We are a small machine shop that builds test equipment to order. A university group needs a rover prototype for its indoor sand bed: a 1/6-scale four-wheel-drive truck with a four-axis arm on a slide, towing a flatbed trailer.

1. Four sets a year, each for a single customer. Parts and outside work must stay under €8,000 a set. There is no money for moulds or dies, and one fitter builds each set alone.
2. Drive at up to 1.5 m/s, creep under load, and tow the loaded trailer up a 10 degree slope of dry sand.
3. Every wheel must be able to move at least 40 mm up and down.
4. Turn round in a bed 3 m wide.
5. Pass a 550 mm gate at any steering lock. Truck and trailer in line: at most 1.5 m. Empty mass: at most 13.5 kg.
6. The arm lifts 0.5 kg at full stretch, for the seconds of a lift. It picks stones off the sand up to 150 mm outside the wheels.
7. The arm's base moves at least 150 mm fore and aft under power, and stays put with the power off.
8. Stones 40 to 50 mm across go from sand to trailer without help, and lie still there at a tilt of 25 degrees. The trailer carries 1.5 kg.
9. Carry the customer's computer (100 x 79 x 25 mm, fixing holes 86 x 58, 15 W, plugs along one long side) and inertial unit (53 x 58 x 16 mm).
10. The customer's chargers take two-cell and three-cell lithium packs. Packs must change without tools, with the arm left on.
11. A stop button, reached from above, takes power from wheels and arm until someone resets it.
12. It works in dry, dusty sand. Worn parts must be replaceable with hand tools.

**Design reasoning**

**What the sand and the arm ask for**

I take the set at 11.5 kg empty, or 13 kg with stones: 128 N. A 10 degree slope takes 128 x sin 10 = 22 N. I allow 15% of the weight, 19 N, for rolling in sand. The truck must therefore pull 41 N, which on an 82 mm tyre radius is 3.4 N m over all wheels.

The arm's worst case is 0.5 kg at full stretch. The load sits 0.52 m from the shoulder, which makes 2.5 N m. The forearm and hand (0.25 kg at 0.36 m) and the upper arm (0.2 kg at 0.12 m) add 1.1. The shoulder needs about 3.7 N m, and the elbow about 1.7.

**One motor in the middle, or four in the wheels**

Hub motors would save the shafts. But on uneven sand two wheels may have all the grip, so each motor would need 1.7 N m, its own reducer and its own controller, all down in the sand. One bought 42 mm motor on the chassis costs less and has the chassis plate between it and the sand.

The reduction is 58/13 x 40/12 = 14.9. At 1,300 rpm/V the motor gives 7.3 mN m per amp, so 40 A makes 4.4 N m at the wheels before losses. I count on 4.2 N m, or 51 N of pull, and 75 N for short peaks at 60 A. Unloaded, the truck would reach 5.6 m/s. The speed controller governs it to 1.5 m/s, and Hall sensors let the motor creep.

Three differentials filled with thick silicone oil limit the slip between wheels. The bevel gears are bought. Only the spur and motor pinion are hobbed, in 42CrMo4. Shims set the bevel mesh, because sintered nylon gear cases can't hold it as printed. Their split faces and bearing seats are machined afterwards.

**Six corners from one set of parts**

Double wishbones 103 mm long swing 16 degrees down and 12 up, which gives 50 mm of wheel travel. The trailer could have had a plain rigid axle, but its wheels must move too. It therefore uses the same wishbones, shocks, towers and rims, with a softer spring. That means fewer drawings and fewer spares.

A 2.45 N m servo steers through a sprung saver, two bellcranks and tie rods, 24 degrees each way. The outer kingpin then runs on a radius of 470 / sin 24 = 1.16 m. Full lock at full droop bends the outer shaft joint by an estimated 35 degrees. Its fork allows about 38, still to be tried on the first set.

**A slide that holds itself**

A belt would be fast, but it runs back when the power goes and would need a brake. A Tr8 x 2 screw has a lead angle of atan(2 / (pi x 7)) = 5.2 degrees, below the friction angle of brass on steel (about 8.5 at a friction of 0.15), so it holds. The price is speed: 20 mm/s.

The stepper's 0.42 N m could push 2 pi x 0.42 / 0.002 x 0.36 = 480 N at stall. I rate the slide at 100 N, and moving the arm takes a small part of that. At 480 N the carriage would crush a finger against a stop, so the driver is set to a quarter of the motor's 1.5 A: 480 / 4 = 120 N, still above the rating. The end stops are meant for the full 480 N, in case that setting is lost: the end block behind and an M6 standoff in front. Their screws and the end bearing must still be worked out for that force. With the arm out sideways, two 12 mm profile rails, 58 mm apart, carry its 3.7 N m as a couple of 64 N, against a rating of 3.72 kN. With the arm fore or aft, each rail's block takes half of it as a pitching moment: 1.9 N m, still to be set against the maker's moment rating.

Travel is 170 mm. The rear end is set by the trailer: from there the farthest stone nest is 438 mm from the arm's axis, and the hand reaches about 510 mm at that height. From the front end the nest is 608 mm away and out of reach.

**Shoulder, elbow and hand**

One bus servo gives 2.7 N m at stall on 11.1 V, too little for the shoulder. Two of them back to back give 5.4 N m, without a larger servo. Elbow, base and gripper use one each. The chassis stands 2.5 degrees nose-up, so on a 10 degree slope the base must turn 3.7 x sin 12.5 = 0.80 N m, just within its rated 0.9. A 25 x 37 x 7 bearing keeps most of the overturning moment off the base servo.

The upper arm is 20 mm slotted aluminium profile, and the forearm two 10 mm carbon tubes. Plates of 1.5 to 3 mm 5052 sheet and printed blocks join them to the servos. The finger tips are hooked by 20 degrees and faced with rubber, so that a round stone is drawn inward.

**How four sets a year are made**

A €4,000 mould would put €1,000 on every set in its first year. The wheel carriers, wishbones, gear cases, rims, housings and frames are therefore PA12, printed from powder, where ribs, pockets and nut traps cost nothing extra. Bearing seats are machined and the steering pivots reamed afterwards; the wishbones' hinge bores stay as printed.

Flat loads go into laser-cut aluminium: a 3.42 mm chassis and a 3.04 mm deck. Holes smaller than the sheet's thickness are drilled. The bearing plates for motor and slide are milled, and the shafts turned. The trailer bed is 6 mm plywood.

**Power, and what the stop button does**

A 7.4 V pack drives the wheels and an 11.1 V pack feeds the computer, arm and slide, so a 60 A surge in the drive doesn't pull the computer down. Both lie under the deck's right edge, held by hook-and-loop straps, and slide out sideways. The stop button stands beside the deck. It drops the arm's and slide's supply at once. The wheels are braked for half a second, and then their relay opens too.

**Loose cables on moving joints**

The arm's loom and camera lead cross the joints in free loops. The loom is tied at the upper arm, and both are tied at a base post. A slack loop follows the slide. The ties at the posts take the pull off the arm board's plugs.

**Building and mending it alone**

The fitter fills each differential on the bench as its unit is built. The centre unit goes on the chassis first, then each axle's shaft, gearbox and corners, followed by the steering and electronics. The slide is built on its deck at the bench and goes on as one piece. The arm follows from the base outward, then the wheels, packs and trailer. Wheels come off with one M8 nut. Every wishbone hinge is a bolt with a lock nut.

**Check against the brief**

1. Number and tooling: met, with no moulds or dies. One fitter alone: planned so, and to be shown by the first build. Cost: not costed; parts and outside work must be priced before release. Printing, bought truck gears and the shared corners serve it.
2. Speed: met, governed to 1.5 m/s; creeping under load is to be tested. Slope: 51 N against 41 N, but grip on sand is to be tested.
3. Wheel travel: met, 49 mm at the front, where the suspension leans back, and 50 mm behind. As loaded, the rear wheels have only 17 mm of it left upward and the front ones 12 mm downward.
4. Turning: about 2.5 m over the outer tyre by geometry; to be tested on sand.
5. Gate: met, 420 mm wide straight and under 480 at full lock. Length: met, about 1.25 m. Mass: 11.5 kg estimated, to be weighed.
6. Lift: within peak torque without brakes, but still to be worked out with those that point 11 asks for. The servos can hold only about 0.14 kg at full stretch for good. Reach: met, about 200 mm outside the wheels.
7. Slide: met, 170 mm, self-holding.
8. Nests: met; a 50 mm round stone stays in a 32 mm hole up to asin(16/25) = 40 degrees. The trailer carries its 1.5 kg, but right over the axle that leaves its wheels only about 8 mm to rise, and at the tail it puts them on their bump stops. It needs a stiffer spring, perhaps the rear one of 1.7 N/mm, to be worked out before release. The grip on real stones is to be tested.
9. Computer and inertial unit: met for size (105 x 85 and 84 x 86 mm inside) and plugs; cooling at 15 W is to be tested.
10. Packs: met, with two cells and three; the straps open by hand, and 55 mm sideways clears the deck.
11. Stop: met, at once for the arm and after half a second for the wheels; both stay off until the reset button on the control board is pressed. A safe stop: missed, because the unbraked arm sinks when its supply is cut. It could come down on the hand at the button, so shoulder and elbow need brakes that close without power and hold more than 3.7 and 1.7 N m; their weight means that the lift, the shoulder brake's 3.7 N m and the base's torque must be worked out again. On a 10 degree slope 22 N pulls the truck down against 19 N of drag once the relay is open, so the drive needs such a brake too; whether the base does must be worked out.
12. Dust: to be tested. Lead screw, servos and shaft joints are unsealed and will need cleaning. If dust does harm, the screw needs a bellows, the servos covers, the joints boots and the computer's vents a filter. Hand tools: met, with a box of spares in each set. Pressed bearings and pins need a press, so they come ready pressed, in units that bolt in whole: a front left, a front right and a rear hub, each with its half-shaft, a trailer hub, a front and a rear gearbox, each closed and ready shimmed (the pinion's shim lies under a pressed bearing), the centre differential in its two plates, a centre shaft, a shock, both bellcranks, the slide's end block and the arm's turret. Later spares come the same way. The price of the box belongs in the costing. Tyres are glued, so each is changed with its rim.

One more trade-off and one more fault remain. Odometry comes from the motor, so it can't see wheel slip. The differentials' output seals enter square-edged recesses, which can cut them and must be given a lead-in before release; the seals must be oiled and looked over as they go in.

For the buyer: the model that follows doesn't yet have the arm's brakes or the drive's. We won't release it for building until they are in.

design.py (build123d, millimetres) builds the pieces and their assembly, and ends with product, the parts list, where each made piece names the folder of its shop programs. Its other words: bodies: what moves as one, the first standing still; joins: how the copies of a body hold; joints: a tree, each at 0 in the pose drawn; stops: copies that meet at the end of a range; loops: pins that close a linkage; couples: gears, screws, belts and cables; rolls: how it runs on the floor; springs: their two ends; cables: drawn only; order: each copy with the way it comes from, and how far; show: about six seconds of the product at work; along: threaded on before the wire is fixed; carries: the load of its use; yearly: how many are made in a year; spec: the ratings, loads, sizes and flows of such a product; drives: what moves each axis; tools: tool points with their payload. Part 1 of 4:

FILE: design.py
"""Sand-bed test rover: a 1/6-scale four-wheel-drive truck with a four-axis arm on a slide, and its flatbed trailer."""
from contextlib import contextmanager
from functools import cache
from math import acos, asin, atan2, cos, degrees, hypot, pi, radians, sin, sqrt, tan

from build123d import *


RAKE = 2.5  # nose up, on the loaded rear springs
ARM_YAW, ARM_LIFT, ARM_FOLD = 33, 112, 166.5
TRAILER_YAW, TRAILER_SAG = -28, -5
REAR_WHEEL_TURN = -18

# Stock sheet, and holes for screws
THIN, PLATE, DECK_T, CHASSIS_T, THICK, PLYWOOD, BOARD_T = 1.52, 1.9, 3.04, 3.42, 4.76, 6, 1.6
PILOT, SMALL_PILOT = 2.3, 1.7  # for 2.9 and 2.2 thread-forming screws in nylon
CLEAR2, CLEAR3, CLEAR4, CLEAR6, COUNTERBORE3, SINK3 = 2.4, 3.4, 4.5, 6.6, 6.5, 6.8
INSERT_D, INSERT_L = 5, 6  # brass M4 inserts, set hot into nylon
POST_THREAD, FOOT_THREAD, BRACE_THREAD = 8, 7, 6  # depths of blind M3 threads
HINGE_BORE, LEAD_IN = 4.2, 0.4
PIN_HOLE, PIN_CLEAR = 2.98, 3.2  # a 3 m6 dowel is pressed into the first and free in the second
WASHERS = {3: (3.2, 7, 0.5), 6: (6.4, 12, 1.6)}  # ISO 7089
THIN_NUTS = {4: (7, 2), 8: (13, 4)}  # ISO 4035
STANDOFF_FLATS = {3: 5.5, 6: 10}

# Car: x forward from the middle of the wheelbase, z from the ground under it
WHEELBASE = 470
FLOOR_Z, SHAFT_Z = 58, 88  # top of the chassis; axis of the differentials
CHASSIS_HALF, CHASSIS_NOSE, HITCH_X = 80, 282, -325
KICK = 9  # the front suspension leans back

# Wheel: z outward from the middle of the tyre
TYRE_R, TYRE_HALF, LUG, TREAD_PITCHES = 82, 40, 3.5, 24
BEAD_R, BEAD_IN, BEAD_OUT = 54.5, 29, 34
RIM_BORE_R, RING_R, RING_T, RING_SCREW_R, SPOKES = 46, 57, 3.5, 51.5, 6
HUB_HEX, HUB_SEAT, HUB_WEB = 17, 11, 5
WHEEL_OFFSET = 32  # from the kingpin

# Suspension: from the middle of the differential, x toward the car's end
ARM_L, JOINT_Y, PIVOT_Y, LOWER_Z, UPPER_Z = 103, 35, 24, -19, 26
DROOP, BUMP = -16, 12
PIVOT_IN = JOINT_Y - PIVOT_Y  # the outer hinges lie this far inboard of the kingpin
LOWER_EYE, LOWER_LUGS, LOWER_FORK = 20, (-30, 27), (14.3, 22)
UPPER_EYE, UPPER_LUGS, UPPER_FORK = (-22, 5), (-30, 11), (5.3, 12)
SIDE_PLAY, NUT_TRAP = 0.3, 3
SHOCK_X, SHOCK_TOP, SHOCK_FOOT = 19, (44, 88), 62
TOWER_X = 1.2
TOWER_SCREWS = [(y, z) for y in (-9, 9) for z in (40, 49)]
TOWER_SPARE = [(y, z) for y in (-11, 11) for z in (60, 69)]
TOWER_EYES = [(s * SHOCK_TOP[0], SHOCK_TOP[1]) for s in (-1, 1)]
KNUCKLE_HALF, STEER_BALL, STEER_ARM_T = 17, (-30, -4), 6
BUSH_D, BUSH_BORE, BUSH_L, BUSH_FLANGE, LINK_T = 6, 4.1, 6.2, 1, 6  # the eyes are reamed, and the bush is 0.05 under
HUB_BEARINGS, HUB_SEAT_D = (11, 26), 15.95  # their inboard faces, from the kingpin, and their press fit
BALL_D, BALL_HALF, LINK_SHANK = 8, 5, 12  # ball links


def shock_length(angle):
    return hypot(PIVOT_Y + SHOCK_FOOT * cos(radians(angle)) - SHOCK_TOP[0], LOWER_Z + SHOCK_FOOT * sin(radians(angle)) - SHOCK_TOP[1])


# Shock: depths below its upper eye
SHOCK_D, SHOCK_BORE, SHOCK_ROD = 18, 14, 4
CAP_FLOOR, CAP_END, BODY_TOP, BODY_THREAD, BODY_FLOOR, SEAL_TOP, SEAL_END, GLAND_TOP, BODY_END = 15, 22, 15.8, 36, 65, 67, 70.6, 71.6, 76
SEAL_BORE, GLAND_BORE = 6.6, 9  # for two 4 x 1.5 O-rings, and for the pressed gland
SEAL_LEAD_ANGLE, SEAL_MOUTH_ROUND, SEAL_THROAT_ROUND = 20, 0.2, 1  # the rings' lead-in to ISO 3601-2, and the radii of its edges
COLLAR_TOP, COLLAR_END, PISTON_T = 25, 29, 3
SPRING_D, SPRING_COILS, SPRING_SEAT, BUFFER_L = 24, 13, 19, 5
SPRINGS = {"Front spring": (2.4, 85.5), "Rear spring": (2.2, 84.5), "Trailer spring": (1.9, 86)}  # wire and free length: 2.5, 1.7 and 0.9 N/mm
ROD_REACH = round(shock_length(DROOP) - BODY_FLOOR, 1)  # lower eye to piston
BUFFER_TOP = round(shock_length(BUMP) - BODY_END, 1)
SEAT_TOP = BUFFER_TOP - BUFFER_L
FRONT_SAG, REAR_SAG = (degrees(asin(((TYRE_R - SHAFT_Z) * cos(radians(RAKE)) - x * sin(radians(RAKE))) / ARM_L / cos(radians(RAKE + kick)))) for x, kick in ((WHEELBASE / 2, KICK), (-WHEELBASE / 2, 0)))


def spring_length(angle):
    return round(shock_length(angle) - COLLAR_END - SPRING_SEAT, 2)


# Drive train
RING_TEETH, BEVEL_TEETH, BEVEL_MODULE = 40, 12, 1.25
SIDE_TEETH, SPIDER_TEETH = 16, 10
SPUR_TEETH, PINION_TEETH, SPUR_MODULE, BACKLASH = 58, 13, 1, 0.08
SHIFT = {PINION_TEETH: 0.3, SPUR_TEETH: -0.3}  # profile shift, in modules
MOTOR_Y = SPUR_MODULE * (SPUR_TEETH + PINION_TEETH) / 2
DIFF_R, DIFF_ROOM_R, DIFF_FACE, DIFF_BACK, DIFF_SCREW_R, DIFF_BEARING, GASKET_T = 17, 11, 9, 13, 14, 15, 0.5
DIFF_SCREWS = [(DIFF_SCREW_R * cos(radians(a)), DIFF_SCREW_R * sin(radians(a))) for a in range(45, 360, 90)]
SPUR_FACE, RING_WEB, RING_BORE = 6, 11, 16
OUTPUT_D, OUTPUT_TIP, OUTPUT_FLAT, SIDE_BACK = 6, 3.2, 2.5, 8.9
CUP_D, CUP_BORE, CUP_LIP, CUP_DEPTH = 18, 13.4, 3.5, 7  # the pinned joint in the hub
DOG_BALL, DOG_PIN_L, DOG_CUP_D, DOG_BORE, DOG_LIP, DOG_DEPTH = 10, 16, 16, 10.2, 5.5, 5.8  # a dogbone plunges 2 each way in its slotted cup
DOG_SLOT, DOG_SLOT_END, DOG_FLOOR_R, CUSHION_T = 3.1, 4, 0.6, 2
JOINT_BALL, JOINT_NECK, JOINT_SLOT, SLOT_DEPTH, BARREL_D, BARREL_L, PIN_D = 13, 6, 3.4, 5.1, 6, 11.4, 3  # the pin clears the slot's floor at full lock and full droop
PINION_BEARINGS, INPUT_SCREW, INPUT_JOINT = (28, 45), 57, 70
CENTRE_SHAFT_L = WHEELBASE / 2 - INPUT_JOINT - JOINT_Y
HEX_FACE, HEX_PIN, STUB_THREAD, STUB_END = 31, 38, 46, 57
GEARBOX_SCREWS = [(x, y * s) for x, y in ((31.5, 11), (-32, 12)) for s in (-1, 1)]
GEARBOX_DOWELS, DOWEL_L, DOWEL_SLIP = [(31.5, 0), (-23, -13.7)], 8, 3.03
COVER_SEAT, BRACE_X, BRACE_Z, BRACE_T = 6, 45, 20, 5
MOUNT_FACE, MOUNT_T, MOUNT_HALF, MOUNT_SINK, MOTOR_SCREWS = 15, 8, 16, 3, 25
MOUNT_FEET, BLOCK_FEET = (-10, 18, 46), (-10, 10)
PINION_FACE, PINION_SCREW = (5.5, 14), 2

# Steering
CRANK_X, CRANK_Y, CRANK_ARM, CRANK_TAIL, CRANK_H = 157, 33, 32, 24, 49.5
POST_D, POST_FOOT_D, POST_FOOT_T, POST_SCREW_DEPTH = 8, 18, 3, 10
CRANK_ARM_Z, CRANK_TAIL_Z = 26, 11  # tops of its arms, above the chassis
SERVO_X, SERVO_SEAT, SAVER_ARM, STEER_RANGE = 92, 27.5, 22, 24
SERVO_EARS = [(x, y) for x in (-34, 14) for y in (-5, 5)]
TIE_ROD_L = 88

# Deck and slide
HOOP_X, HOOP_W, HOOP_T, DECK_Z = (-84, 110), 14, 10, 128
DECK_ENDS, DECK_HALF, DECK_SCREW_Y, DECK_POST = (-192, 172), 55, 49, (-168, 14)
DECK_TOP, SIDE_RAIL_Y = DECK_Z + DECK_T, 61
RAIL_Y, RAIL_START, RAIL_PITCH, RAIL_HOLES, RAIL_H, BLOCK_HOLES = 29, -172, 25, 11, 13, 20
RAIL_SCREWS = [RAIL_START + RAIL_PITCH * (k + 0.5) for k in range(RAIL_HOLES)]
SCREW_Z, SCREW_LEAD, SCREW_ENDS, JOURNAL_D, END_BEARING_L = 156, 2, (-194.5, 106.5), 5, 5
STEPPER_X, STEPPER_HOLES, BRACKET_T, BRACKET_FEET = 131, 31, 10, 8
COUPLING_X, COUPLING_L, COUPLING_SCREWS = 95, 23, (6, 18)
ARM_X, CARRIAGE_ENDS, CARRIAGE_HALF, SLIDE_RANGE = -129, (-27, 57), 43, (-20, 150)
CARRIAGE_TOP = DECK_TOP + RAIL_H + THICK
NUT_BLOCK, NUT_BLOCK_FEET, NUT_SCREWS = (12, 36, 20), 14, 8
END_BLOCK_X, END_BLOCK_T, END_BLOCK_FEET, HOME_SWITCH = ARM_X + CARRIAGE_ENDS[0] + SLIDE_RANGE[0], 10, 8, (-15, 15.4)
END_BLOCK_HALF = 21
STOP_POST_THREAD, STOP_POST_H = 6, 15  # the slide's front stop bears the stepper's stall
STOP_POST = (ARM_X + CARRIAGE_ENDS[1] + SLIDE_RANGE[1] + STANDOFF_FLATS[STOP_POST_THREAD] / 2, 15)

# Arm
SERVO_NOSE, SERVO_TAIL, SERVO_W, SERVO_FACE, HORN_FACE, HORN_D = 10, 35, 24.7, 16, 19.5, 19.6
SERVO_HOLES = [(x, y) for x in (-8, -29) for y in (-10, 10)]
SOCKETS_X, SOCKETS_HALF, SOCKETS_DEPTH = (-25, -14.6), 4.2, 4  # two keyed 3-pole sockets side by side
HORN_HOLES = [(7 * cos(radians(a)), 7 * sin(radians(a))) for a in range(45, 360, 90)]
BASE_POSTS = [(x, y) for x in (-20, 20) for y in (-19, 19)]
BASE_LOW, BASE_HIGH = 15, 50
TURRET_Z = CARRIAGE_TOP + BASE_LOW + BOARD_T + BASE_HIGH
TURRET_T, TURRET_D, TURRET_SEAT, TURRET_TOP, HUB_TOP = 2, 42, 4.2, 11.2, 15
SHOULDER_Z, SHOULDER_SERVO_Y, HOUSING_HALF, HOUSING_TOP = 57, 18, 23, 52.5
YOKE_REACH, YOKE_HALF, YOKE_T = 25, 11.5, 3.04
PROFILE, PROFILE_END, PROFILE_HOLES = 20, 222, 7.2
ELBOW = (236, -33)
ELBOW_BLOCK, ELBOW_SCREWS = (206, 236), [(212, 0), (230, 0)]
TUBE_D, TUBE_Y, TUBE_ENDS = 10, 8, (39, 177)
CLAMP_ENDS, CLAMP_SCREW, CLAMP_SIDE_SCREWS = (36, 56), 50, [(40, -8), (40, 8)]
WRIST_ENDS, WRIST_SCREW, WRIST_TOP_SCREWS = (163, 178.8), 167, [(175.5, -8), (175.5, 8)]
GRIPPER_X, JAW_L, JAW_SCREWS, JAW_Y, TIP_START = 214, 75, (36, 51), 6, 57
TIP_HOLLOW, TIP_BACK, HOOK_ANGLE, TONGUE_Y, TONGUE_L, GRIP_PAD = 6.5, 12.5, 20, (8, 11), 10, (12, 16, 2)  # hollow, hooked and faced with rubber
CAMERA_X, CAMERA_Z, CAMERA_HOLES = 171, 48, 28

# Bumper, rear housing, supply
NOSE_CAMERA, NOSE_TILT, BUMPER_FEET = (300, 100), 9, (277, 10)
BOX_HALF, BOX_H, BOX_ENDS, BACK_T = 26, 40, (-8, 12), 8
BOX_SCREWS = [(y, z) for y in (-22, 22) for z in (4, 36)]
BACK_FEET, BACK_FOOT = [(-21.5, -8), (-21.5, 8)], 6
HOUSING_Z, REAR_ENDS, REAR_HALF, REAR_H, LID_T, SENSOR_Z = 141, (-141, -31), 45, 39, 3, 58
LID_SCREWS = [(x, y) for x in (-144, -28) for y in (-15, 15)]
COMPUTER_SCREWS = [(-86 + x, y) for x in (-43, 43) for y in (-29, 29)]
SENSOR_POSTS = [(x, y) for x in (-112, -70) for y in (-36, 36)]
COMPUTER_PORTS = {"supply": (-58, 7), "pulses": (-76, 5.5), "nose camera": (-76, 13), "arm": (-94, 5.5), "inertial": (-94, 13), "serial": (-112, 7)}  # on its left edge
TRAY_X, TRAY_Y, TRAY_SIZE, TRAY_FLOOR, TRAY_RIB_PITCH, SHELF_T, PACK_PAD_T = -88, -45, (143, 47, 28), 1.6, 6, 3, 1
DRIVE_PACK, LOGIC_PACK, PACK_X, STRAP_X, STRAP_W = (96, 47, 25), (106, 34, 24), (-53, 66), (-53, 58), 16  # one behind the frame's leg and one ahead of it
SHELF_SCREWS = [(x, y) for x in (-68, 68) for y in (-20, 20)]
TRAY_SCREWS = [(x, y) for x in (-62, 62) for y in (-14, 14)]
CONTROL_AT, CONTROL_SIZE, CONTROL_LIFT = (69, 43.5), (106, 52), 10
CONTROL_HOLES = [(x, y) for x in (-49, 49) for y in (-22, 22)]
STOP_BUTTON, STOP_PANEL = (88, 84), 3  # upright beside the deck, under the open sky
CONTROL_PLUGS = {"battery": (-25, 19), "arm": (38.5, 17), "computer": (-44, 9), "controller": (-24, 1), "servo": (-11, 1), "stop": (0, 1), "relay": (9, 1), "stepper": (39, -11), "home": (48, -8), "usb": (-35, -14.5)}
FRAME_TIE_X, POST_TIE_Z, ARM_TIE_X = -50, 44, 190  # ties take the pull of the loops off the plugs
ARM_PLUGS = {"supply": (0, 22), "data": (-21, 5.4), "camera": (-21, -9.6), "bus": (-5.3, -22), "base": (10.7, -22)}

# Trailer: from the middle of its axle
DRAWBAR, DRAWBAR_D, DRAWBAR_ENDS, DRAWBAR_BOLT, DRAWBAR_THREAD, HITCH_HALF = 400, 16, (-15, 372), 36, 14, 10
DRAWBAR_BORE, DRAWBAR_BOSS = DRAWBAR_D + 0.3, 14.5
BED_Z, BED_HALF, BED_TAPER, BED_TAIL, BED_CORNER, BED_NOSE, NOSE_POST_X = 110, 210, 9, -215, 95, 265, 225
BED_SCREWS = [(-22, y) for y in (-80, 0, 80)]
NOSE_SCREWS = [(NOSE_POST_X, y) for y in (-14, 14)]
SIDE_BLOCK_L, SIDE_BLOCK_FEET, SLOT_X = 290, (-80, 80), -83
NESTS, NEST_D = [(200, -38), (200, 38), (138, 0)], 32

CUT = Mode.SUBTRACT
BOTH = (-1, 1)
FROM_BASE = (Align.CENTER, Align.CENTER, Align.MIN)


# Features, for use inside BuildPart
def rod(d, start, end, mode=Mode.ADD):
    way = Vector(end) - Vector(start)
    with Locations(Plane(origin=start, z_dir=way)):
        Cylinder(d / 2, way.length, align=FROM_BASE, mode=mode)


def on(axis, u, v, w):
    return {"x": (w, u, v), "y": (u, w, v), "z": (u, v, w)}[axis]


def bosses(axis, d, spots, low, high, mode=Mode.ADD):
    """Cylinders along an axis; spots are in the two other coordinates."""
    with Locations(*(Plane(origin=on(axis, u, v, min(low, high)), z_dir=on(axis, 0, 0, 1)) for u, v in spots)):
        Cylinder(d / 2, abs(high - low), align=FROM_BASE, mode=mode)


def holes(axis, d, spots, low, high):
    bosses(axis, d, spots, low, high, CUT)


def drilled(axis, d, spots, mouth, floor, core=None):
    """Blind holes that end in a drill's point; core is the tap drill."""
    holes(axis, d, spots, mouth, floor)
    with Locations(*(Plane(origin=on(axis, u, v, floor), z_dir=on(axis, 0, 0, floor - mouth)) for u, v in spots)):
        Cone((core or d) / 2, 0, 0.3 * (core or d), align=FROM_BASE, mode=CUT)


def tapped(axis, d, spots, mouth, floor):
    """Blind threads, drilled two pitches deeper."""
    pitch = COARSE[d]
    holes(axis, d, spots, mouth, floor)
    drilled(axis, d - pitch, spots, mouth, floor + 2 * pitch * (1 if floor > mouth else -1))


def lead_in(axis, d, spots, mouth, inward):
    """A chamfer at the mouth of each bore."""
    with Locations(*(Plane(origin=on(axis, u, v, mouth), z_dir=on(axis, 0, 0, inward)) for u, v in spots)):
        Cone(d / 2 + LEAD_IN, d / 2 - 0.1, LEAD_IN + 0.1, align=FROM_BASE, mode=CUT)


def sunk(spots, top):
    """Holes for countersunk M3 screws that enter from z = 0."""
    holes("z", CLEAR3, spots, 0, top)
    with Locations(*spots):
        Cone(SINK3 / 2, 0, SINK3 / 2, align=FROM_BASE, mode=CUT)


def slab(axis, face, low, high, mode=Mode.ADD):
    plane = {"x": Plane.YZ.offset(low), "y": Plane.XZ.offset(-low), "z": Plane.XY.offset(low)}[axis]
    extrude(plane * face, amount=abs(high - low), dir=on(axis, 0, 0, high - low), mode=mode)


def block(x, y, z, mode=Mode.ADD):
    with Locations((sum(x) / 2, sum(y) / 2, sum(z) / 2)):
        Box(abs(x[1] - x[0]), abs(y[1] - y[0]), abs(z[1] - z[0]), mode=mode)


def turned(profile, mode=Mode.ADD):
    """Revolves (radius, z) corners about z."""
    revolve(Plane.XZ * outline(profile), Axis.Z, mode=mode)


def outline(corners, r=0):
    """A face through (u, v) corners, rounded by r or by a third number."""
    face = Face(Wire.make_polygon([c[:2] for c in corners]))
    for corner in corners:
        if radius := corner[2] if len(corner) > 2 else r:
            face = face.fillet_2d(radius, [face.vertices().sort_by_distance(corner[:2])[0]])
    return face


def rect(u, v, r=0):
    return outline([(u[0], v[0]), (u[1], v[0]), (u[1], v[1]), (u[0], v[1])], r)


def mirrored(half):
    """Corners of an outline that is symmetric about v = 0."""
    return half + [(u, -v, *r) for u, v, *r in reversed(half) if v]


def upright(half):
    """Corners of an outline that is symmetric about u = 0."""
    return half + [(-u, v, *r) for u, v, *r in reversed(half) if u]


def lobes(*circles):
    """A face wrapped round (u, v, radius) circles, taken anticlockwise."""
    pairs = list(zip(circles, circles[1:] + circles[:1]))
    normals = [atan2(b[1] - a[1], b[0] - a[0]) - acos((a[2] - b[2]) / hypot(b[0] - a[0], b[1] - a[1])) for a, b in pairs]
    edges = []
    for k, (a, b) in enumerate(pairs):
        leave, arrive = normals[k], normals[k - 1]
        rim = lambda c, t: (c[0] + c[2] * cos(t), c[1] + c[2] * sin(t))
        edges += [Edge.make_three_point_arc(rim(a, arrive), rim(a, arrive + (leave - arrive) % (2 * pi) / 2), rim(a, leave)), Edge.make_line(rim(a, leave), rim(b, leave))]
    return Face(Wire(edges))


def polar(r, angle):
    return r * cos(radians(angle)), r * sin(radians(angle))


def hexagon(flats, turn=0):
    return outline([polar(flats / sqrt(3), turn + a) for a in range(0, 360, 60)])


def span(half):
    return -half, half


def square(pitch, u=0, v=0):
    return [(u + a * pitch / 2, v + b * pitch / 2) for a in BOTH for b in BOTH]


def shaft(*steps, edge=0.3):
    """(radius, z) corners from (diameter, z from, z to) steps, with both ends chamfered."""
    corners = [c for d, low, high in steps for c in ((d / 2, low), (d / 2, high))]
    (r0, z0), (r1, z1) = corners[0], corners[-1]
    return [(r0 - edge, z0), (r0, z0 + edge), *corners[1:-1], (r1, z1 - edge), (r1 - edge, z1)]


def bar(profile):
    turned([(0, profile[0][1]), *profile, (0, profile[-1][1])])


def bored(steps):
    for d, low, high in steps:
        holes("z", d, ORIGIN, low, high)


ORIGIN = [(0, 0)]
COARSE = {2: 0.4, 3: 0.5, 4: 0.7, 5: 0.8, 6: 1, 8: 1.25}


# Standard parts
HEADS = {"ISO4762": {3: (5.5, 3, 2.5), 4: (7, 4, 3), 6: (10, 6, 5)}, "ISO7380": {3: (5.7, 1.65, 2), 4: (7.6, 2.2, 2.5), 6: (10.5, 3.3, 4)}, "ISO7045": {2: (4, 1.6, 0)}, "TAPPING": {2.2: (4.2, 1.83, 0), 2.9: (5.5, 2.41, 0)}}
NUTS = {3: (5.5, 2.4, 4), 4: (7, 3.2, 5), 5: (8, 4.7, 6.2), 6: (10, 5.2, 7)}  # across flats, thread, height
BEARINGS = {"625": (5, 8.5, 16, 5), "688": (8, 10.6, 16, 5), "6801": (12, 14.9, 21, 5), "6805": (25, 28.8, 37, 7)}


def make_screw(kind, d, length):
    tip = [(0.1 * d, -length), (d / 2, 0.8 * d - length)] if kind == "TAPPING" else [(0.38 * d, -length), (d / 2, 0.12 * d - length)]
    with BuildPart() as screw:
        if kind == "ISO10642":
            high, key = 0, 2
            bar([*tip, (d / 2, -1.86), (3.36, 0)])
        elif kind == "ISO4026":
            high, key = 0, d / 2
            bar([*tip, (d / 2, 0)])
        else:
            across, high, key = HEADS[kind][d]
            crown = {"ISO4762": [(0.5, 0.9), (0.45, 1)], "ISO7380": [(0.5, 0.15), (0.42, 0.55), (0.23, 1)]}.get(kind, [(0.5, 0.55), (0.32, 1)])
            bar([*tip, (d / 2, 0), (across / 2, 0), *((r * across, z * high) for r, z in crown)])
        if key:
            slab("z", hexagon(key), high - 0.36 * d, high, CUT)
        else:
            block(span(0.45 * d), span(0.1 * d), (0.45 * high, high), CUT)
            block(span(0.1 * d), span(0.45 * d), (0.45 * high, high), CUT)
    return screw.part


def make_nut(d):
    flats, thread, high = NUTS[d]
    with BuildPart() as nut:
        slab("z", hexagon(flats), 0, thread)
        bar([(0.47 * flats, thread), (0.4 * flats, high)])
        bored([(d, 0, high)])
    return nut.part


def make_thin_nut(d):
    flats, high = THIN_NUTS[d]
    with BuildPart() as nut:
        slab("z", hexagon(flats), 0, high)
        bored([(d, 0, high)])
    return nut.part


def make_wheel_nut():
    with BuildPart() as nut:
        bar([(8.95, 0), (8.95, 1.2), (6.5, 2.6)])
        slab("z", hexagon(13), 1, 8)
        bored([(8, 0, 8)])
    return nut.part


def make_tube(bore, outside, length):
    with BuildPart() as tube:
        Cylinder(outside / 2, length, align=FROM_BASE)
        bored([(bore, 0, length)])
    return tube.part


def make_bearing_ring(size, outer):
    bore, split, outside, width = BEARINGS[size]
    return make_tube(split + 0.1, outside, width) if outer else make_tube(bore, split, width)


def make_pin(d, length):
    with BuildPart() as pin:
        bar(shaft((d, 0, length)))
    return pin.part


def make_insert():
    with BuildPart() as insert:
        bosses("z", INSERT_D, ORIGIN, -INSERT_L, 0)
        bored([(4, -INSERT_L, 0)])
    return insert.part


def make_tie_rod():
    with BuildPart() as stud:
        bar([(1.55, -TIE_ROD_L), (2, 0.5 - TIE_ROD_L), (2, 0)])
    return stud.part


def make_o_ring(bore, cord):
    with BuildPart() as ring:
        Torus((bore + cord) / 2, cord / 2)
    return ring.part


def make_standoff(d, length, stud=0):
    with BuildPart() as post:
        slab("z", hexagon(STANDOFF_FLATS[d], 30), 0, length)
        bored([(d, 0, min(length, 8))])
        if stud:
            bosses("z", d, ORIGIN, length, length + stud)
        else:
            bored([(d, max(length - 8, 0), length)])
    return post.part


def make_cable_tie(*circles):
    """Drawn closed round (u, v, radius) circles, with its head on the first."""
    u, v, r = circles[0]
    with BuildPart() as tie:
        slab("z", lobes(*((a, b, c + 0.8) for a, b, c in circles)), *span(1.25))
        block((u - r - 4, u - r - 0.4), (v - 2.2, v + 2.2), span(2.3))
        slab("z", lobes(*circles), *span(2.5), CUT)
    return tie.part


def round_square(half):
    """Circles in the four corners of a square bar, anticlockwise from its lower left."""
    return [(a * (half - 0.2), b * (half - 0.2), 0.3) for a, b in ((-1, -1), (1, -1), (1, 1), (-1, 1))]


def make_link_ball(size=1):
    with BuildPart() as ball:
        Sphere(BALL_D / 2 * size)
        bosses("z", 4.6 * size, ORIGIN, *span(BALL_HALF * size))
        bored([(3 * size + 0.05, *span(BALL_HALF * size))])
    return ball.part


def make_link(size=1):
    """A ball link's socket: its shank lies along x."""
    with BuildPart() as link:
        bosses("z", 12 * size, ORIGIN, *span(2 * size))
        block((0, 8 * size), span(2.5 * size), span(1.8 * size))
        bosses("x", 7 * size, ORIGIN, 6.5 * size, LINK_SHANK * size)
        if size == 1:
            holes("x", 4, ORIGIN, 5, LINK_SHANK)
        else:
            bosses("x", 8, ORIGIN, LINK_SHANK * size, LINK_SHANK * size + 16)
        Sphere(BALL_D / 2 * size + 0.04, mode=CUT)
    return link.part


# Wheels
TYRE_SECTION = [(BEAD_R, BEAD_IN), (BEAD_R, BEAD_OUT), (RING_R + 0.5, BEAD_OUT), (RING_R + 1.5, TYRE_HALF - 1.5), (65, TYRE_HALF + 0.5, 10), (74.5, 35), (77, 27), (TYRE_R - LUG, 16.5)]
TYRE_INSIDE = [(BEAD_R, BEAD_IN), (60, BEAD_IN), (62, 36), (66, 36.5), (72, 32.5), (74.2, 26), (TYRE_R - LUG - 3, 16.5)]
CENTRE_LUG = [(-8.5, -1), (-4.5, -4.4), (6, -3.4), (8.5, 1), (4.5, 4.4), (-6, 3.4)]
SHOULDER_LUG = [(-7.5, -3), (-2, -3.6), (7.5, -2.6), (6.5, 3.6), (-6.5, 3.6)]
SIDE_LUG = [(-4, -3.2), (4, -3.2), (0.8, 3.6), (-0.8, 3.6)]
TREAD = [(CENTRE_LUG, 78.5, 0, 0, 9, 3), (CENTRE_LUG, 78.5, 11, 0, -9, 3), (CENTRE_LUG, 77.7, 21.8, 9, 7, 3), (SHOULDER_LUG, 75.7, 31, 18, 0, 3), (SIDE_LUG, 70.3, 37.5, 60, 0, 1.2)]  # radius, z, lean, skew, height


@cache
def make_tyre():
    with BuildPart() as lugs:
        for row, (corners, r, z, lean, skew, high) in enumerate(TREAD):
            for side in BOTH if z else (1,):
                seat = Rot(0, 0, 180 / TREAD_PITCHES * (min(row, 3) % 2 + 0.1)) * Rot(90 - 90 * side, 0, 0) * Pos(r, 0, z) * Rot(0, -lean, 0) * Plane.YZ.offset(-2).location * Rot(0, 0, skew)
                extrude(seat * outline(corners), amount=2 + high, dir=heading(seat, Z))
    with BuildPart() as tyre:
        turned(TYRE_SECTION[1:] + [(r, -z, *blend) for r, z, *blend in TYRE_SECTION[::-1] + TYRE_INSIDE[1:]] + TYRE_INSIDE[::-1])
        with PolarLocations(0, TREAD_PITCHES):
            add(lugs.part)
    return tyre.part


def make_tyre_foam():
    with BuildPart() as foam:
        turned(mirrored([(BEAD_R + 0.1, BEAD_IN - 0.2), (73, BEAD_IN - 0.2), (74, 26), (TYRE_R - LUG - 3.2, 16.5)]))
    return foam.part


def make_rim():
    with BuildPart() as spoke:
        for r, half, edge, ridge, back in ((12, 4, 21.5, 24, 12), (36, 9.5, 27, 33, 21), (RIM_BORE_R + 0.5, 12, 29.5, 29.8, 24)):
            with BuildSketch(Plane.YZ.offset(r)):
                add(outline(upright([(half, back), (half, edge), (0, ridge)])))
        loft(ruled=True)
    with BuildPart() as rim:
        turned([(RIM_BORE_R, -BEAD_OUT - 3), (RING_R, -BEAD_OUT - 3), (RING_R, -BEAD_OUT), (BEAD_R, -BEAD_OUT), (BEAD_R, -BEAD_IN + 1), (RIM_BORE_R + 2.5, -BEAD_IN + 3),
                (RIM_BORE_R + 2.5, 21), (BEAD_R, 24), (BEAD_R, BEAD_OUT - 0.8), (BEAD_R - 0.8, BEAD_OUT), (RIM_BORE_R, BEAD_OUT)])
        bar([(13, 2), (14.5, 12), (14.5, 23.5), (13.5, 24.5)])
        with PolarLocations(0, SPOKES):
            add(spoke.part)
        slab("z", hexagon(HUB_HEX + 0.3), 2, HUB_SEAT, CUT)
        bored([(8.4, HUB_SEAT, HUB_SEAT + HUB_WEB), (22, HUB_SEAT + HUB_WEB, 25)])
        holes("z", PILOT, RING_SCREWS, BEAD_OUT - 8.5, BEAD_OUT)
    return rim.part


RING_SCREWS = [polar(RING_SCREW_R, 360 / SPOKES * k) for k in range(SPOKES)]
RING_SINK = 1.5


def make_beadlock_ring():
    with BuildPart() as ring:
        turned([(RIM_BORE_R, 0), (RING_R, 0), (RING_R, RING_T - 1), (RING_R - 1, RING_T), (RIM_BORE_R + 1, RING_T), (RIM_BORE_R, RING_T - 1)])
        holes("z", 3.2, RING_SCREWS, 0, RING_T)
        holes("z", 6.4, RING_SCREWS, RING_T - RING_SINK, RING_T)
        holes("z", 2, [polar(RING_SCREW_R, a) for a in range(0, 360, 20) if a % 60], RING_T - 1, RING_T)
    return ring.part


# Hubs: z outward from the kingpin
STUB = shaft((CUP_D, -CUP_LIP, HUB_BEARINGS[0] - 1), (10.4, HUB_BEARINGS[0] - 1, HUB_BEARINGS[0]), (8, HUB_BEARINGS[0], STUB_END), edge=0.8)
STUB_RELIEF = (6.3, STUB_THREAD - 2.5, STUB_THREAD)
CENTRE_HOLE_D, CENTRE_HOLE_L = 3, 4
HEX_END, HEX_BOSS, HEX_BORE, SPACER_BORE = WHEEL_OFFSET + HUB_SEAT, 10.4, 8.03, 8.1


def make_stub_axle():
    with BuildPart() as stub:
        bar(STUB)
        relief(*STUB_RELIEF)
        bored([(CUP_BORE, -CUP_LIP, CUP_DEPTH)])
        lead_in("z", CUP_BORE, ORIGIN, -CUP_LIP, 1)
        holes("x", PIN_HOLE, ORIGIN, *span(CUP_D))
        holes("y", PIN_HOLE, [(0, HEX_PIN)], *span(CUP_D))
        drilled("z", CENTRE_HOLE_D, ORIGIN, STUB_END, STUB_END - CENTRE_HOLE_L)
    return stub.part


def relief(d, low, high):
    turned([(d / 2, low), (d, low), (d, high), (d / 2, high)], CUT)


SPACER = shaft((10.6, HUB_BEARINGS[0] + 5, HUB_BEARINGS[1]), edge=0.2)


def make_bearing_spacer():
    with BuildPart() as spacer:
        bar(SPACER)
        bored([(SPACER_BORE, *HUB_BEARINGS)])
    return spacer.part


def make_hexagon_hub():
    with BuildPart() as hub:
        slab("z", hexagon(HUB_HEX), HEX_FACE + 1, HEX_END)
        bosses("z", HEX_BOSS, ORIGIN, HEX_FACE, HEX_FACE + 1)
        bored([(HEX_BORE, HEX_FACE, HEX_END)])
        holes("y", PIN_CLEAR, [(0, HEX_PIN)], *span(HUB_HEX))  # the wheel nut draws hub, inner rings and spacer together
    return hub.part


BUSH = shaft((BUSH_D - 0.05, 0, BUSH_L), (8, BUSH_L, BUSH_L + BUSH_FLANGE), edge=0.2)


def make_pivot_bush():
    with BuildPart() as bush:
        bar(BUSH)
        bored([(BUSH_BORE, 0, BUSH_L + BUSH_FLANGE)])
    return bush.part


def hub_barrel():
    """The two 688 seats, along y."""
    bosses("y", 26, ORIGIN, 5, HUB_BEARINGS[1] + 5)
    for d, low, high in ((20, -20, HUB_BEARINGS[0]), (HUB_SEAT_D, HUB_BEARINGS[0], HUB_BEARINGS[0] + 5), (13.5, *HUB_BEARINGS), (HUB_SEAT_D, HUB_BEARINGS[1], HUB_BEARINGS[1] + 5)):
        holes("y", d, ORIGIN, low, high)
    lead_in("y", HUB_SEAT_D, ORIGIN, HUB_BEARINGS[0], 1)
    lead_in("y", HUB_SEAT_D, ORIGIN, HUB_BEARINGS[1] + 5, -1)


def hub_hinges():
    """The boss for the lower wishbone and the fork for the upper one."""
    bosses("x", 10, [(-PIVOT_IN, LOWER_Z)], *span(LOWER_FORK[0] - SIDE_PLAY))
    slab("x", lobes((-PIVOT_IN, UPPER_Z, 5), (-PIVOT_IN, 16.5, 5)), *span(UPPER_FORK[1]))
    slab("x", outline([(-20, 18.5), (-PIVOT_IN, UPPER_Z - 5.2), (-5.8, UPPER_Z - 5.2, 5), (-5.8, 35), (-20, 35)]), *span(UPPER_FORK[0]), CUT)
    holes("x", HINGE_BORE, [(-PIVOT_IN, LOWER_Z), (-PIVOT_IN, UPPER_Z)], -20, 20)


def make_hub_carrier():
    low = KNUCKLE_HALF + 0.1
    with BuildPart() as carrier:
        slab("y", rect(span(14), (LOWER_Z, 20), 2), -16, -11.5)
        slab("y", rect(span(CUP_D / 2 + 0.5), (-10.5, 10.5), 3), -17, -11, CUT)
        for side in BOTH:
            slab("z", lobes((0, 0, 6.5), (-7, -11, 4), (7, -11, 4)), side * low, side * (low + LINK_T - SIDE_PLAY))
        hub_hinges()
        block(span(UPPER_FORK[0]), (-9, -5), (low + LINK_T - SIDE_PLAY, UPPER_Z), CUT)
        holes("z", BUSH_D, ORIGIN, -30, 30)
    return carrier.part


def make_knuckle():
    with BuildPart() as knuckle:
        slab("z", lobes((0, 0, 5.5), (0, 12, 5.5)), *span(KNUCKLE_HALF - 0.1))
        slab("z", lobes((*STEER_BALL, 5), (-12, 13, 6)), *span(STEER_ARM_T / 2))
        hub_barrel()
        holes("z", INSERT_D, ORIGIN, *span(KNUCKLE_HALF))
        holes("z", 3.2, [STEER_BALL], *span(STEER_ARM_T))
    return knuckle.part


def make_upright():
    with BuildPart() as hub:
        slab("x", outline([(-15, LOWER_Z), (-9, LOWER_Z - 4), (26, -11), (26, 11), (-7, 24), (-15, 19)]), -7, 7)
        block((-8, 8), (-20, -5), span(11), CUT)
        hub_hinges()
        hub_barrel()
    return hub.part


# Wishbones: y along the arm from the inner hinge
def make_lower_wishbone():
    inner, outer = LOWER_FORK
    with BuildPart() as arm:
        slab("z", outline([(-LOWER_EYE, 0), (LOWER_EYE, 0), (LOWER_EYE, 12, 8), (29, 46, 8), (29, 75, 8), (outer, 90, 8), (outer, ARM_L), (inner, ARM_L), (inner, ARM_L - 9, 2), (-inner, ARM_L - 9, 2),
                           (-inner, ARM_L), (-outer, ARM_L), (-outer, 90, 8), (-16, 60, 30), (-LOWER_EYE, 12, 8)]), -4.5, 4.5)
        bosses("x", 10, ORIGIN, *span(LOWER_EYE))
        for side in BOTH:
            bosses("x", 10, [(ARM_L, 0)], side * inner, side * outer)
        for window in ([(-14, 9), (8, 9), (-11, 44)], [(14, 11), (21, 46), (-5, 46)], [(-12, 72), (9, 72), (14, 87), (-15, 87)]):
            slab("z", outline(window, 2), -5, 5, CUT)
        block((SHOCK_X - BALL_HALF - 0.1, SHOCK_X + BALL_HALF + 0.1), (SHOCK_FOOT - 11, SHOCK_FOOT + 9), span(5), CUT)
        block((0, SHOCK_NUT_X), (SHOCK_FOOT - 2.9, SHOCK_FOOT + 2.9), span(5), CUT)
        holes("x", 3.2, [(SHOCK_FOOT, 0)], 0, 30)
        holes("x", HINGE_BORE, [(0, 0), (ARM_L, 0)], -30, 30)
    return arm.part


SHOCK_NUT_X = 8.5


def make_upper_wishbone():
    back, front = UPPER_EYE
    with BuildPart() as arm:
        slab("z", outline([(back, 0), (front, 0), (front, ARM_L), (-front, ARM_L), (-front, ARM_L - 14, 20), (back, 10, 10)]), -3.5, 3.5)
        bosses("x", 9, ORIGIN, back, front)
        bosses("x", 9, [(ARM_L, 0)], -front, front)
        slab("z", outline([(back + 6, 9), (0, 9), (0, 80)], 1.5), -4, 4, CUT)
        holes("x", HINGE_BORE, [(0, 0), (ARM_L, 0)], -30, 30)
    return arm.part


def make_tower():
    y, z = SHOCK_TOP
    with BuildPart() as tower:
        slab("z", outline(upright([(16, 35, 3), (20, 54, 10), (y + 8, z - 6, 6), (y + 6, z + 8, 6), (y - 6, z + 8, 6), (20, 76, 8)])), 0, THICK)
        holes("z", CLEAR3, TOWER_SCREWS + TOWER_SPARE, 0, THICK)
        holes("z", 3, TOWER_EYES, 0, THICK)
    return tower.part


# Shocks: z up from the upper eye; rod, piston and seat from the lower one
CAP = shaft((21, -CAP_END, -LINK_SHANK), (4, -LINK_SHANK, -5.5), edge=0.5)
CAP_RELIEF, CAP_BORES = (3, -LINK_SHANK, -LINK_SHANK + 1.5), [(SHOCK_D, -CAP_END, -CAP_FLOOR - 2), (SHOCK_D + 0.4, -CAP_FLOOR - 2, -CAP_FLOOR)]
BODY = shaft((SHOCK_D, -BODY_END, -BODY_TOP), edge=0.6)
BODY_RELIEF = (16.6, -BODY_THREAD - 2, -BODY_THREAD)
BODY_BORES = [(GLAND_BORE, -BODY_END, -GLAND_TOP), (SEAL_BORE, -GLAND_TOP, -SEAL_TOP), (SHOCK_ROD + 0.1, -SEAL_TOP, -BODY_FLOOR), (SHOCK_BORE, -BODY_FLOOR, -BODY_TOP)]
SEAL_MOUTH = [(SEAL_BORE / 2 + (GLAND_TOP - SEAL_END) * tan(radians(SEAL_LEAD_ANGLE)), -GLAND_TOP, SEAL_MOUTH_ROUND), (SEAL_BORE / 2, -SEAL_END, SEAL_THROAT_ROUND)]
COLLAR = shaft((25, -COLLAR_END, -COLLAR_TOP))
GLAND_NOSE_R, GLAND_NOSE_EDGE = SEAL_BORE / 2 - 0.05, 0.1  # the nose keeps the rings off the lead-in
GLAND = [*shaft((GLAND_BORE + 0.05, -BODY_END, -GLAND_TOP)), (GLAND_NOSE_R, -GLAND_TOP), (GLAND_NOSE_R, -SEAL_END - GLAND_NOSE_EDGE), (GLAND_NOSE_R - GLAND_NOSE_EDGE, -SEAL_END)]
ROD = shaft((SHOCK_ROD, 5.5, ROD_REACH), (3, ROD_REACH, ROD_REACH + 8), edge=0.4)
ROD_RELIEFS = [(3, LINK_SHANK + 0.5, LINK_SHANK + 2), (2.3, ROD_REACH + 1, ROD_REACH + 2.5)]
PISTON = shaft((SHOCK_BORE - 0.15, ROD_REACH, ROD_REACH + PISTON_T), edge=0.2)
BLADDER_DEPTH = 8  # its air is over twice what the rod displaces
PISTON_BORE, PORT_D, PISTON_PORTS = 3.1, 1.5, [(-4.8, 0), (4.8, 0)]
SEAT = [(4, LINK_SHANK), (12.5, SPRING_SEAT - 2), (12.5, SPRING_SEAT), (9.4, SPRING_SEAT), (9.4, SEAT_TOP)]


def make_shock_cap():
    with BuildPart() as cap:
        bar(CAP)
        relief(*CAP_RELIEF)
        bored(CAP_BORES)
    return cap.part


def make_shock_body():
    with BuildPart() as body:
        bar(BODY)
        relief(*BODY_RELIEF)
        bored(BODY_BORES)
        lead_in("z", SHOCK_BORE, ORIGIN, -BODY_TOP, -1)
        lead_in("z", GLAND_BORE, ORIGIN, -BODY_END, 1)
        turned([(0, -BODY_END), (GLAND_BORE / 2, -BODY_END), (GLAND_BORE / 2, -GLAND_TOP), *SEAL_MOUTH, (SEAL_BORE / 2, -SEAL_TOP), (0, -SEAL_TOP)], CUT)
    return body.part


def make_shock_collar():
    with BuildPart() as collar:
        bar(COLLAR)
        bored([(SHOCK_D, -COLLAR_END, -COLLAR_TOP)])
    return collar.part


def make_shock_gland():
    with BuildPart() as gland:
        bar(GLAND)
        bored([(SHOCK_ROD + 0.1, -BODY_END, -SEAL_END)])
    return gland.part


def make_shock_bladder():
    with BuildPart() as bladder:
        floor = -CAP_FLOOR - BLADDER_DEPTH
        turned([(0, floor - 0.8), (5.8, floor - 0.8), (6.8, -CAP_FLOOR - 1), (8.4, -CAP_FLOOR - 1), (8.4, -CAP_FLOOR), (6.1, -CAP_FLOOR), (5.1, floor), (0, floor)])
    return bladder.part


def make_shock_rod():
    with BuildPart() as stem:
        bar(ROD)
        for groove in ROD_RELIEFS:
            relief(*groove)
    return stem.part


def make_shock_piston():
    with BuildPart() as piston:
        bar(PISTON)
        holes("z", PISTON_BORE, ORIGIN, ROD_REACH, ROD_REACH + PISTON_T)
        holes("z", PORT_D, PISTON_PORTS, ROD_REACH, ROD_REACH + PISTON_T)
    return piston.part


def make_spring_seat():
    with BuildPart() as seat:
        bar(SEAT)
        bored([(SHOCK_ROD + 0.1, LINK_SHANK, SEAT_TOP)])
    return seat.part


def make_spring(wire, sag):
    return make_tube(SPRING_D - 2 * wire, SPRING_D, spring_length(sag))


def make_shock_oil():
    with BuildPart() as oil:
        bosses("z", SHOCK_BORE, ORIGIN, round(ROD[-1][1] - shock_length(BUMP) + 0.3, 1), -CAP_FLOOR - BLADDER_DEPTH - 0.8)
    return oil.part


# Gears
def half_tooth(teeth, module, r, backlash, shift=0):
    """Half the angle of a 20 degree involute tooth at radius r."""
    pitch, involute = teeth * module / 2, lambda a: tan(a) - a
    return (pi / 2 + 2 * shift * tan(radians(20))) / teeth - backlash / 2 / pitch + involute(radians(20)) - involute(acos(min(1, pitch * cos(radians(20)) / r)))


def across_tips(teeth):
    return SPUR_MODULE * (teeth + 2 + 2 * SHIFT[teeth])


def spur_outline(teeth):
    pitch, tip = teeth * SPUR_MODULE / 2, across_tips(teeth) / 2
    root = tip - 2.25 * SPUR_MODULE
    foot = max(root, pitch * cos(radians(20)))
    edges = []
    for k in range(teeth):
        at = lambda r, side, n=k: polar(r, 360 * n / teeth + side * degrees(half_tooth(teeth, SPUR_MODULE, r, BACKLASH, SHIFT[teeth])))
        for side in BOTH:
            edges.append(Edge.make_three_point_arc(at(foot, side), at((foot + tip) / 2, side), at(tip, side)))
            if foot > root:
                edges.append(Edge.make_line(at(root, side), at(foot, side)))
        edges += [Edge.make_line(at(tip, -1), at(tip, 1)), Edge.make_line(at(root, 1), at(root, -1, k + 1))]
    return Face(Wire(edges))


def bevel_teeth(teeth, mate, module, face, back, gap_on_x):
    """A straight bevel gear with stub teeth, its apex at the origin, solid from the toe to z = back."""
    cone, reach = atan2(teeth, mate), module * hypot(teeth, mate) / 2
    virtual = teeth / cos(cone)
    heel = lambda h: (reach * sin(cone) + h * module * cos(cone), reach * cos(cone) - h * module * sin(cone))
    flank = [(heel(h)[0] / heel(h)[1], degrees(half_tooth(virtual, module, (virtual / 2 + h) * module, 0.1) / cos(cone))) for h in (-1.05, -0.35, 0.2, 0.75)]
    corners = [polar(slope, 360 * (k + gap_on_x / 2) / teeth + side * half) for k in range(teeth) for side in BOTH for slope, half in flank[::-side]]
    toe = lambda h: tuple(v * (1 - face / reach) for v in heel(h))
    sections = [Pos(0, 0, z) * outline([(u * z, v * z) for u, v in corners]) for z in (toe(0.75)[1] - 0.2, back + 0.2)]
    loft(sections, ruled=True)
    turned([(0, toe(-1.3)[1]), toe(-1.3), toe(1), heel(1), heel(-1.3), (heel(-1.3)[0], back), (0, back)], Mode.INTERSECT)


DIFF_HUB = [(14.6, DIFF_BACK, DIFF_BEARING), (12.01, DIFF_BEARING, DIFF_BEARING + 5)]  # 6801 seat, m5
SEAL_DEPTH, CASE_THREAD_END, OUTPUT_THREAD, MOTOR_BORE, BARREL_HOLE = 1.8, 1.5, 7, 5.02, 3.1
PINION_SHANK, PINION_SHIM_T = 8.01, 0.2  # 688 seat, m5; a thicker or thinner shim sets the pinion's depth

LID_BORES = [(2 * DIFF_R + 0.1, SPUR_FACE, DIFF_FACE), (8.6, DIFF_FACE, DIFF_FACE + SEAL_DEPTH), (OUTPUT_D + 0.03, DIFF_FACE + SEAL_DEPTH, DIFF_BEARING + 5)]
SPUR_BLANK = shaft((across_tips(SPUR_TEETH), SPUR_FACE, DIFF_BACK), *DIFF_HUB)
LID = shaft((2 * DIFF_R, DIFF_FACE, RING_WEB), (DIFF_HUB[0][0], RING_WEB, DIFF_BEARING), DIFF_HUB[1])
CASE = shaft(*((d, -high, -low) for d, low, high in reversed(DIFF_HUB)), (2 * DIFF_R, -DIFF_BACK, DIFF_FACE - GASKET_T))
CASE_BORES = [*((d, -high, -low) for d, low, high in LID_BORES[:0:-1]), (2 * DIFF_ROOM_R, -DIFF_FACE, DIFF_FACE - GASKET_T)]
OUTPUT = shaft((OUTPUT_D - 0.03, OUTPUT_TIP, DIFF_BEARING + 5.2), (10, DIFF_BEARING + 5.2, 22), (DOG_CUP_D, 22, JOINT_Y + DOG_LIP))
INPUT = shaft((10.4, PINION_BEARINGS[1] + 5, PINION_BEARINGS[1] + 7), (DOG_CUP_D, PINION_BEARINGS[1] + 7, INPUT_JOINT + DOG_LIP))
INPUT_BORE = (8.03, PINION_BEARINGS[1] + 5, INPUT_JOINT - DOG_DEPTH)
BARREL = shaft((BARREL_D - 0.05, *span(BARREL_L / 2)))
PINION_BLANK = shaft((11, -1.5, PINION_FACE[0]), (across_tips(PINION_TEETH), *PINION_FACE))


def make_ring_gear():  # its recess centres it on case and lid
    with BuildPart() as gear:
        bevel_teeth(RING_TEETH, BEVEL_TEETH, BEVEL_MODULE, 6, DIFF_BACK, True)
        bored([(LID_BORES[0][0], 0, RING_WEB), (RING_BORE, RING_WEB, DIFF_BACK)])
        holes("z", 3.2, DIFF_SCREWS, RING_WEB, DIFF_BACK)
    return gear.part


def make_differential_lid():
    with BuildPart() as lid:
        bar(LID)
        bored(LID_BORES[1:])
        holes("z", 3.2, DIFF_SCREWS, DIFF_FACE, RING_WEB)
    return lid.part


def make_differential_oil():
    with BuildPart() as oil:
        bosses("z", 2 * DIFF_ROOM_R, ORIGIN, -DIFF_FACE, DIFF_FACE - GASKET_T)
        holes("z", SIDE_TEETH + 1.6, ORIGIN, *span(DIFF_FACE))
        for axis in "xy":
            holes(axis, SPIDER_TEETH + 2, ORIGIN, *span(DIFF_R))
    return oil.part


def make_bevel_pinion():
    shoulder = PINION_BEARINGS[0] - PINION_SHIM_T
    with BuildPart() as gear:
        bevel_teeth(BEVEL_TEETH, RING_TEETH, BEVEL_MODULE, 6, PINION_BEARINGS[0] - 1, False)
        bar(shaft((10.4, PINION_BEARINGS[0] - 1, shoulder), (PINION_SHANK, shoulder, INPUT_JOINT - DOG_DEPTH - 1)))
        block(span(4), (3.5, 5), (INPUT_SCREW - 3, INPUT_JOINT), CUT)
    return gear.part


def make_side_gear():
    with BuildPart() as gear:
        bevel_teeth(SIDE_TEETH, SPIDER_TEETH, 1, 3.5, SIDE_BACK, True)
        bosses("z", 7, ORIGIN, OUTPUT_TIP, SIDE_BACK)
        bored([(OUTPUT_D + 0.03, 0, SIDE_BACK)])
        block(span(2), (OUTPUT_FLAT + 0.03, 3.1), (3.9, SIDE_BACK))
    return gear.part


def make_spider_gear():
    with BuildPart() as gear:
        bevel_teeth(SPIDER_TEETH, SIDE_TEETH, 1, 3.5, 10.1, False)
        bored([(PIN_D + 0.06, 0, 11)])
    return gear.part


def make_spur_gear():
    with BuildPart() as gear:
        slab("z", spur_outline(SPUR_TEETH), SPUR_FACE, DIFF_BACK)
        bar([(DIFF_HUB[0][0] / 2, DIFF_BACK), *SPUR_BLANK[4:]])
        bored(LID_BORES)
        lead_in("z", LID_BORES[0][0], ORIGIN, SPUR_FACE, 1)
        holes("z", 3.2, DIFF_SCREWS, DIFF_FACE, DIFF_BACK)
    return gear.part


def make_motor_pinion():
    with BuildPart() as gear:
        slab("z", spur_outline(PINION_TEETH), *PINION_FACE)
        bar(PINION_BLANK[:3])
        bored([(MOTOR_BORE, -2, PINION_FACE[1])])
        holes("y", 3, [(0, PINION_SCREW)], 0, 7)
    return gear.part


def make_differential_case():
    with BuildPart() as case:
        bar(CASE)
        bored(CASE_BORES)
        tapped("z", 3, DIFF_SCREWS, DIFF_FACE - GASKET_T, CASE_THREAD_END)
        holes("x", PIN_HOLE, ORIGIN, *span(DIFF_R))
        holes("y", PIN_HOLE, ORIGIN, *span(DIFF_R))
    return case.part


def make_gasket():
    with BuildPart() as gasket:
        Cylinder(DIFF_R, GASKET_T, align=FROM_BASE)
        bored([(2 * DIFF_ROOM_R, 0, GASKET_T)])
        holes("z", 3.2, DIFF_SCREWS, 0, GASKET_T)
    return gasket.part


def slotted_cup(centre):
    """The bore for a dogbone's ball at z = centre, and two open slots along y for its pin."""
    with BuildPart(mode=Mode.PRIVATE) as bore:
        bosses("z", DOG_BORE, ORIGIN, centre - DOG_DEPTH, centre + DOG_LIP)
        fillet(bore.edges().sort_by(Axis.Z)[0], DOG_FLOOR_R)
    add(bore.part, mode=CUT)
    lead_in("z", DOG_BORE, ORIGIN, centre + DOG_LIP, -1)
    block(span(DOG_SLOT / 2), span(DOG_CUP_D), (centre - DOG_SLOT_END, centre + DOG_LIP), CUT)
    holes("y", DOG_SLOT, [(0, centre - DOG_SLOT_END)], *span(DOG_CUP_D))


def make_output_cup():
    with BuildPart() as cup:
        bar(OUTPUT)
        slotted_cup(JOINT_Y)
        tapped("z", 3, ORIGIN, OUTPUT_TIP, OUTPUT_TIP + OUTPUT_THREAD)
        block(span(4), (OUTPUT_FLAT, 4), (0, SIDE_BACK), CUT)
    return cup.part


def make_input_cup():
    with BuildPart() as cup:
        bar(INPUT)
        bored([INPUT_BORE])
        slotted_cup(INPUT_JOINT)
        holes("y", 4, [(0, INPUT_SCREW)], 0, DOG_CUP_D)
    return cup.part


def make_barrel():
    with BuildPart() as barrel:
        bar(BARREL)
        holes("x", BARREL_HOLE, ORIGIN, *span(BARREL_D))
    return barrel.part


NECK_FILLET, BALL_FLAT = 1, 1.2


def neck_and_balls(length, first, second):
    """Balls of two diameters at z = 0 and z = length, their tips faced off."""
    with BuildPart() as bone:
        for centre, d in ((0, first), (length, second)):
            with Locations((0, 0, centre)):
                Sphere(d / 2)
        bosses("z", JOINT_NECK, ORIGIN, 0, length)
        fillet([e for e in bone.edges().filter_by(GeomType.CIRCLE) if abs(e.radius - JOINT_NECK / 2) < 0.01], NECK_FILLET)
        block(span(JOINT_BALL), span(JOINT_BALL), (BALL_FLAT - first / 2, length + second / 2 - BALL_FLAT), Mode.INTERSECT)
    return bone.part


def make_centre_shaft():
    with BuildPart() as bone:
        add(neck_and_balls(CENTRE_SHAFT_L, DOG_BALL, DOG_BALL))
        holes("y", PIN_HOLE, [(0, 0), (0, CENTRE_SHAFT_L)], *span(DOG_BALL))
    return bone.part


def make_half_shaft():
    """A dogbone at its inner end; at the outer one a forked ball holds the barrel of a pin joint."""
    with BuildPart() as bone:
        add(neck_and_balls(ARM_L, DOG_BALL, JOINT_BALL))
        holes("y", PIN_HOLE, ORIGIN, *span(DOG_BALL))
        block(span(JOINT_BALL), span(JOINT_SLOT / 2), (ARM_L - SLOT_DEPTH, ARM_L + JOINT_BALL), CUT)
        holes("y", BARREL_D, [(0, ARM_L)], *span(JOINT_BALL))
    return bone.part


# Gearboxes: split in the plane of the shafts, the pinion toward -x
GEARBOX_FOOT = FLOOR_Z - SHAFT_Z
DIFF_SEAT_D = 20.95  # split and seats are milled after sintering, and the cover's screws pinch the rings; the bevels run in grease
SHIM_T = 0.5  # behind each bearing; thicker on one side and thinner on the other, they set the bevels' mesh


def hinge_lugs(z, eye, lugs, r):
    """Two cross bars that carry a pair of wishbones; the inboard one traps the nuts."""
    with BuildPart() as bars:
        for low, high in ((lugs[0], eye[0] - SIDE_PLAY), (eye[1] + SIDE_PLAY, lugs[1])):
            slab("x", lobes((-PIVOT_Y, z, r), (PIVOT_Y, z, r)), low, high)
        holes("x", HINGE_BORE, [(-PIVOT_Y, z), (PIVOT_Y, z)], *lugs)
        for side in BOTH:
            slab("x", Pos(side * PIVOT_Y, z) * hexagon(NUTS[4][0] + 0.3), lugs[0], lugs[0] + NUT_TRAP, CUT)
    return bars.part


def lower_lugs():
    return hinge_lugs(LOWER_Z, span(LOWER_EYE), LOWER_LUGS, 6.2)


def upper_lugs():
    with BuildPart() as top:
        add(hinge_lugs(UPPER_Z, UPPER_EYE, UPPER_LUGS, 6.2))
        slab("x", rect(span(15), (27, 54), 3), TOWER_X - 11, TOWER_X)
        holes("x", PILOT, TOWER_SCREWS, TOWER_X - 11, TOWER_X)
    return top.part


def gearbox_shell():
    slab("y", outline([(-37, GEARBOX_FOOT), (36, GEARBOX_FOOT), (36, 30.5, 14), (-37, 30.5, 10)]), *span(17.5))
    slab("z", rect((-PINION_BEARINGS[1] - 6.5, -30), span(11.5), 2), GEARBOX_FOOT, BRACE_Z)
    bosses("y", 27, ORIGIN, *span(DIFF_BEARING + 6.5))


def gearbox_room():
    for d, low, high in ((17, -25, 25), (DIFF_SEAT_D, *span(DIFF_BEARING + 5 + SHIM_T)), (2 * DIFF_R + 2, -DIFF_BEARING + 0.5, 4), (53.2, 3.5, DIFF_BEARING)):
        holes("y", d, ORIGIN, low, high)
    for d, low, high in ((20, 10, PINION_BEARINGS[0] - 1.2), (13.5, 20, 60), *((HUB_SEAT_D, x, x + 5) for x in PINION_BEARINGS)):
        holes("x", d, ORIGIN, -low, -high)


def make_gear_case(kick):
    with BuildPart() as case:
        gearbox_shell()
        add(lower_lugs(), rotation=(0, -kick, 0))
        block(span(60), span(40), (GEARBOX_FOOT, 0), Mode.INTERSECT)
        gearbox_room()
        holes("z", PILOT, GEARBOX_SCREWS, -12, 0)
        drilled("z", PIN_HOLE, GEARBOX_DOWELS, 0, -DOWEL_L / 2 - 1)
        holes("z", PILOT, GEARBOX_SCREWS, GEARBOX_FOOT, GEARBOX_FOOT + 11)
    return case.part
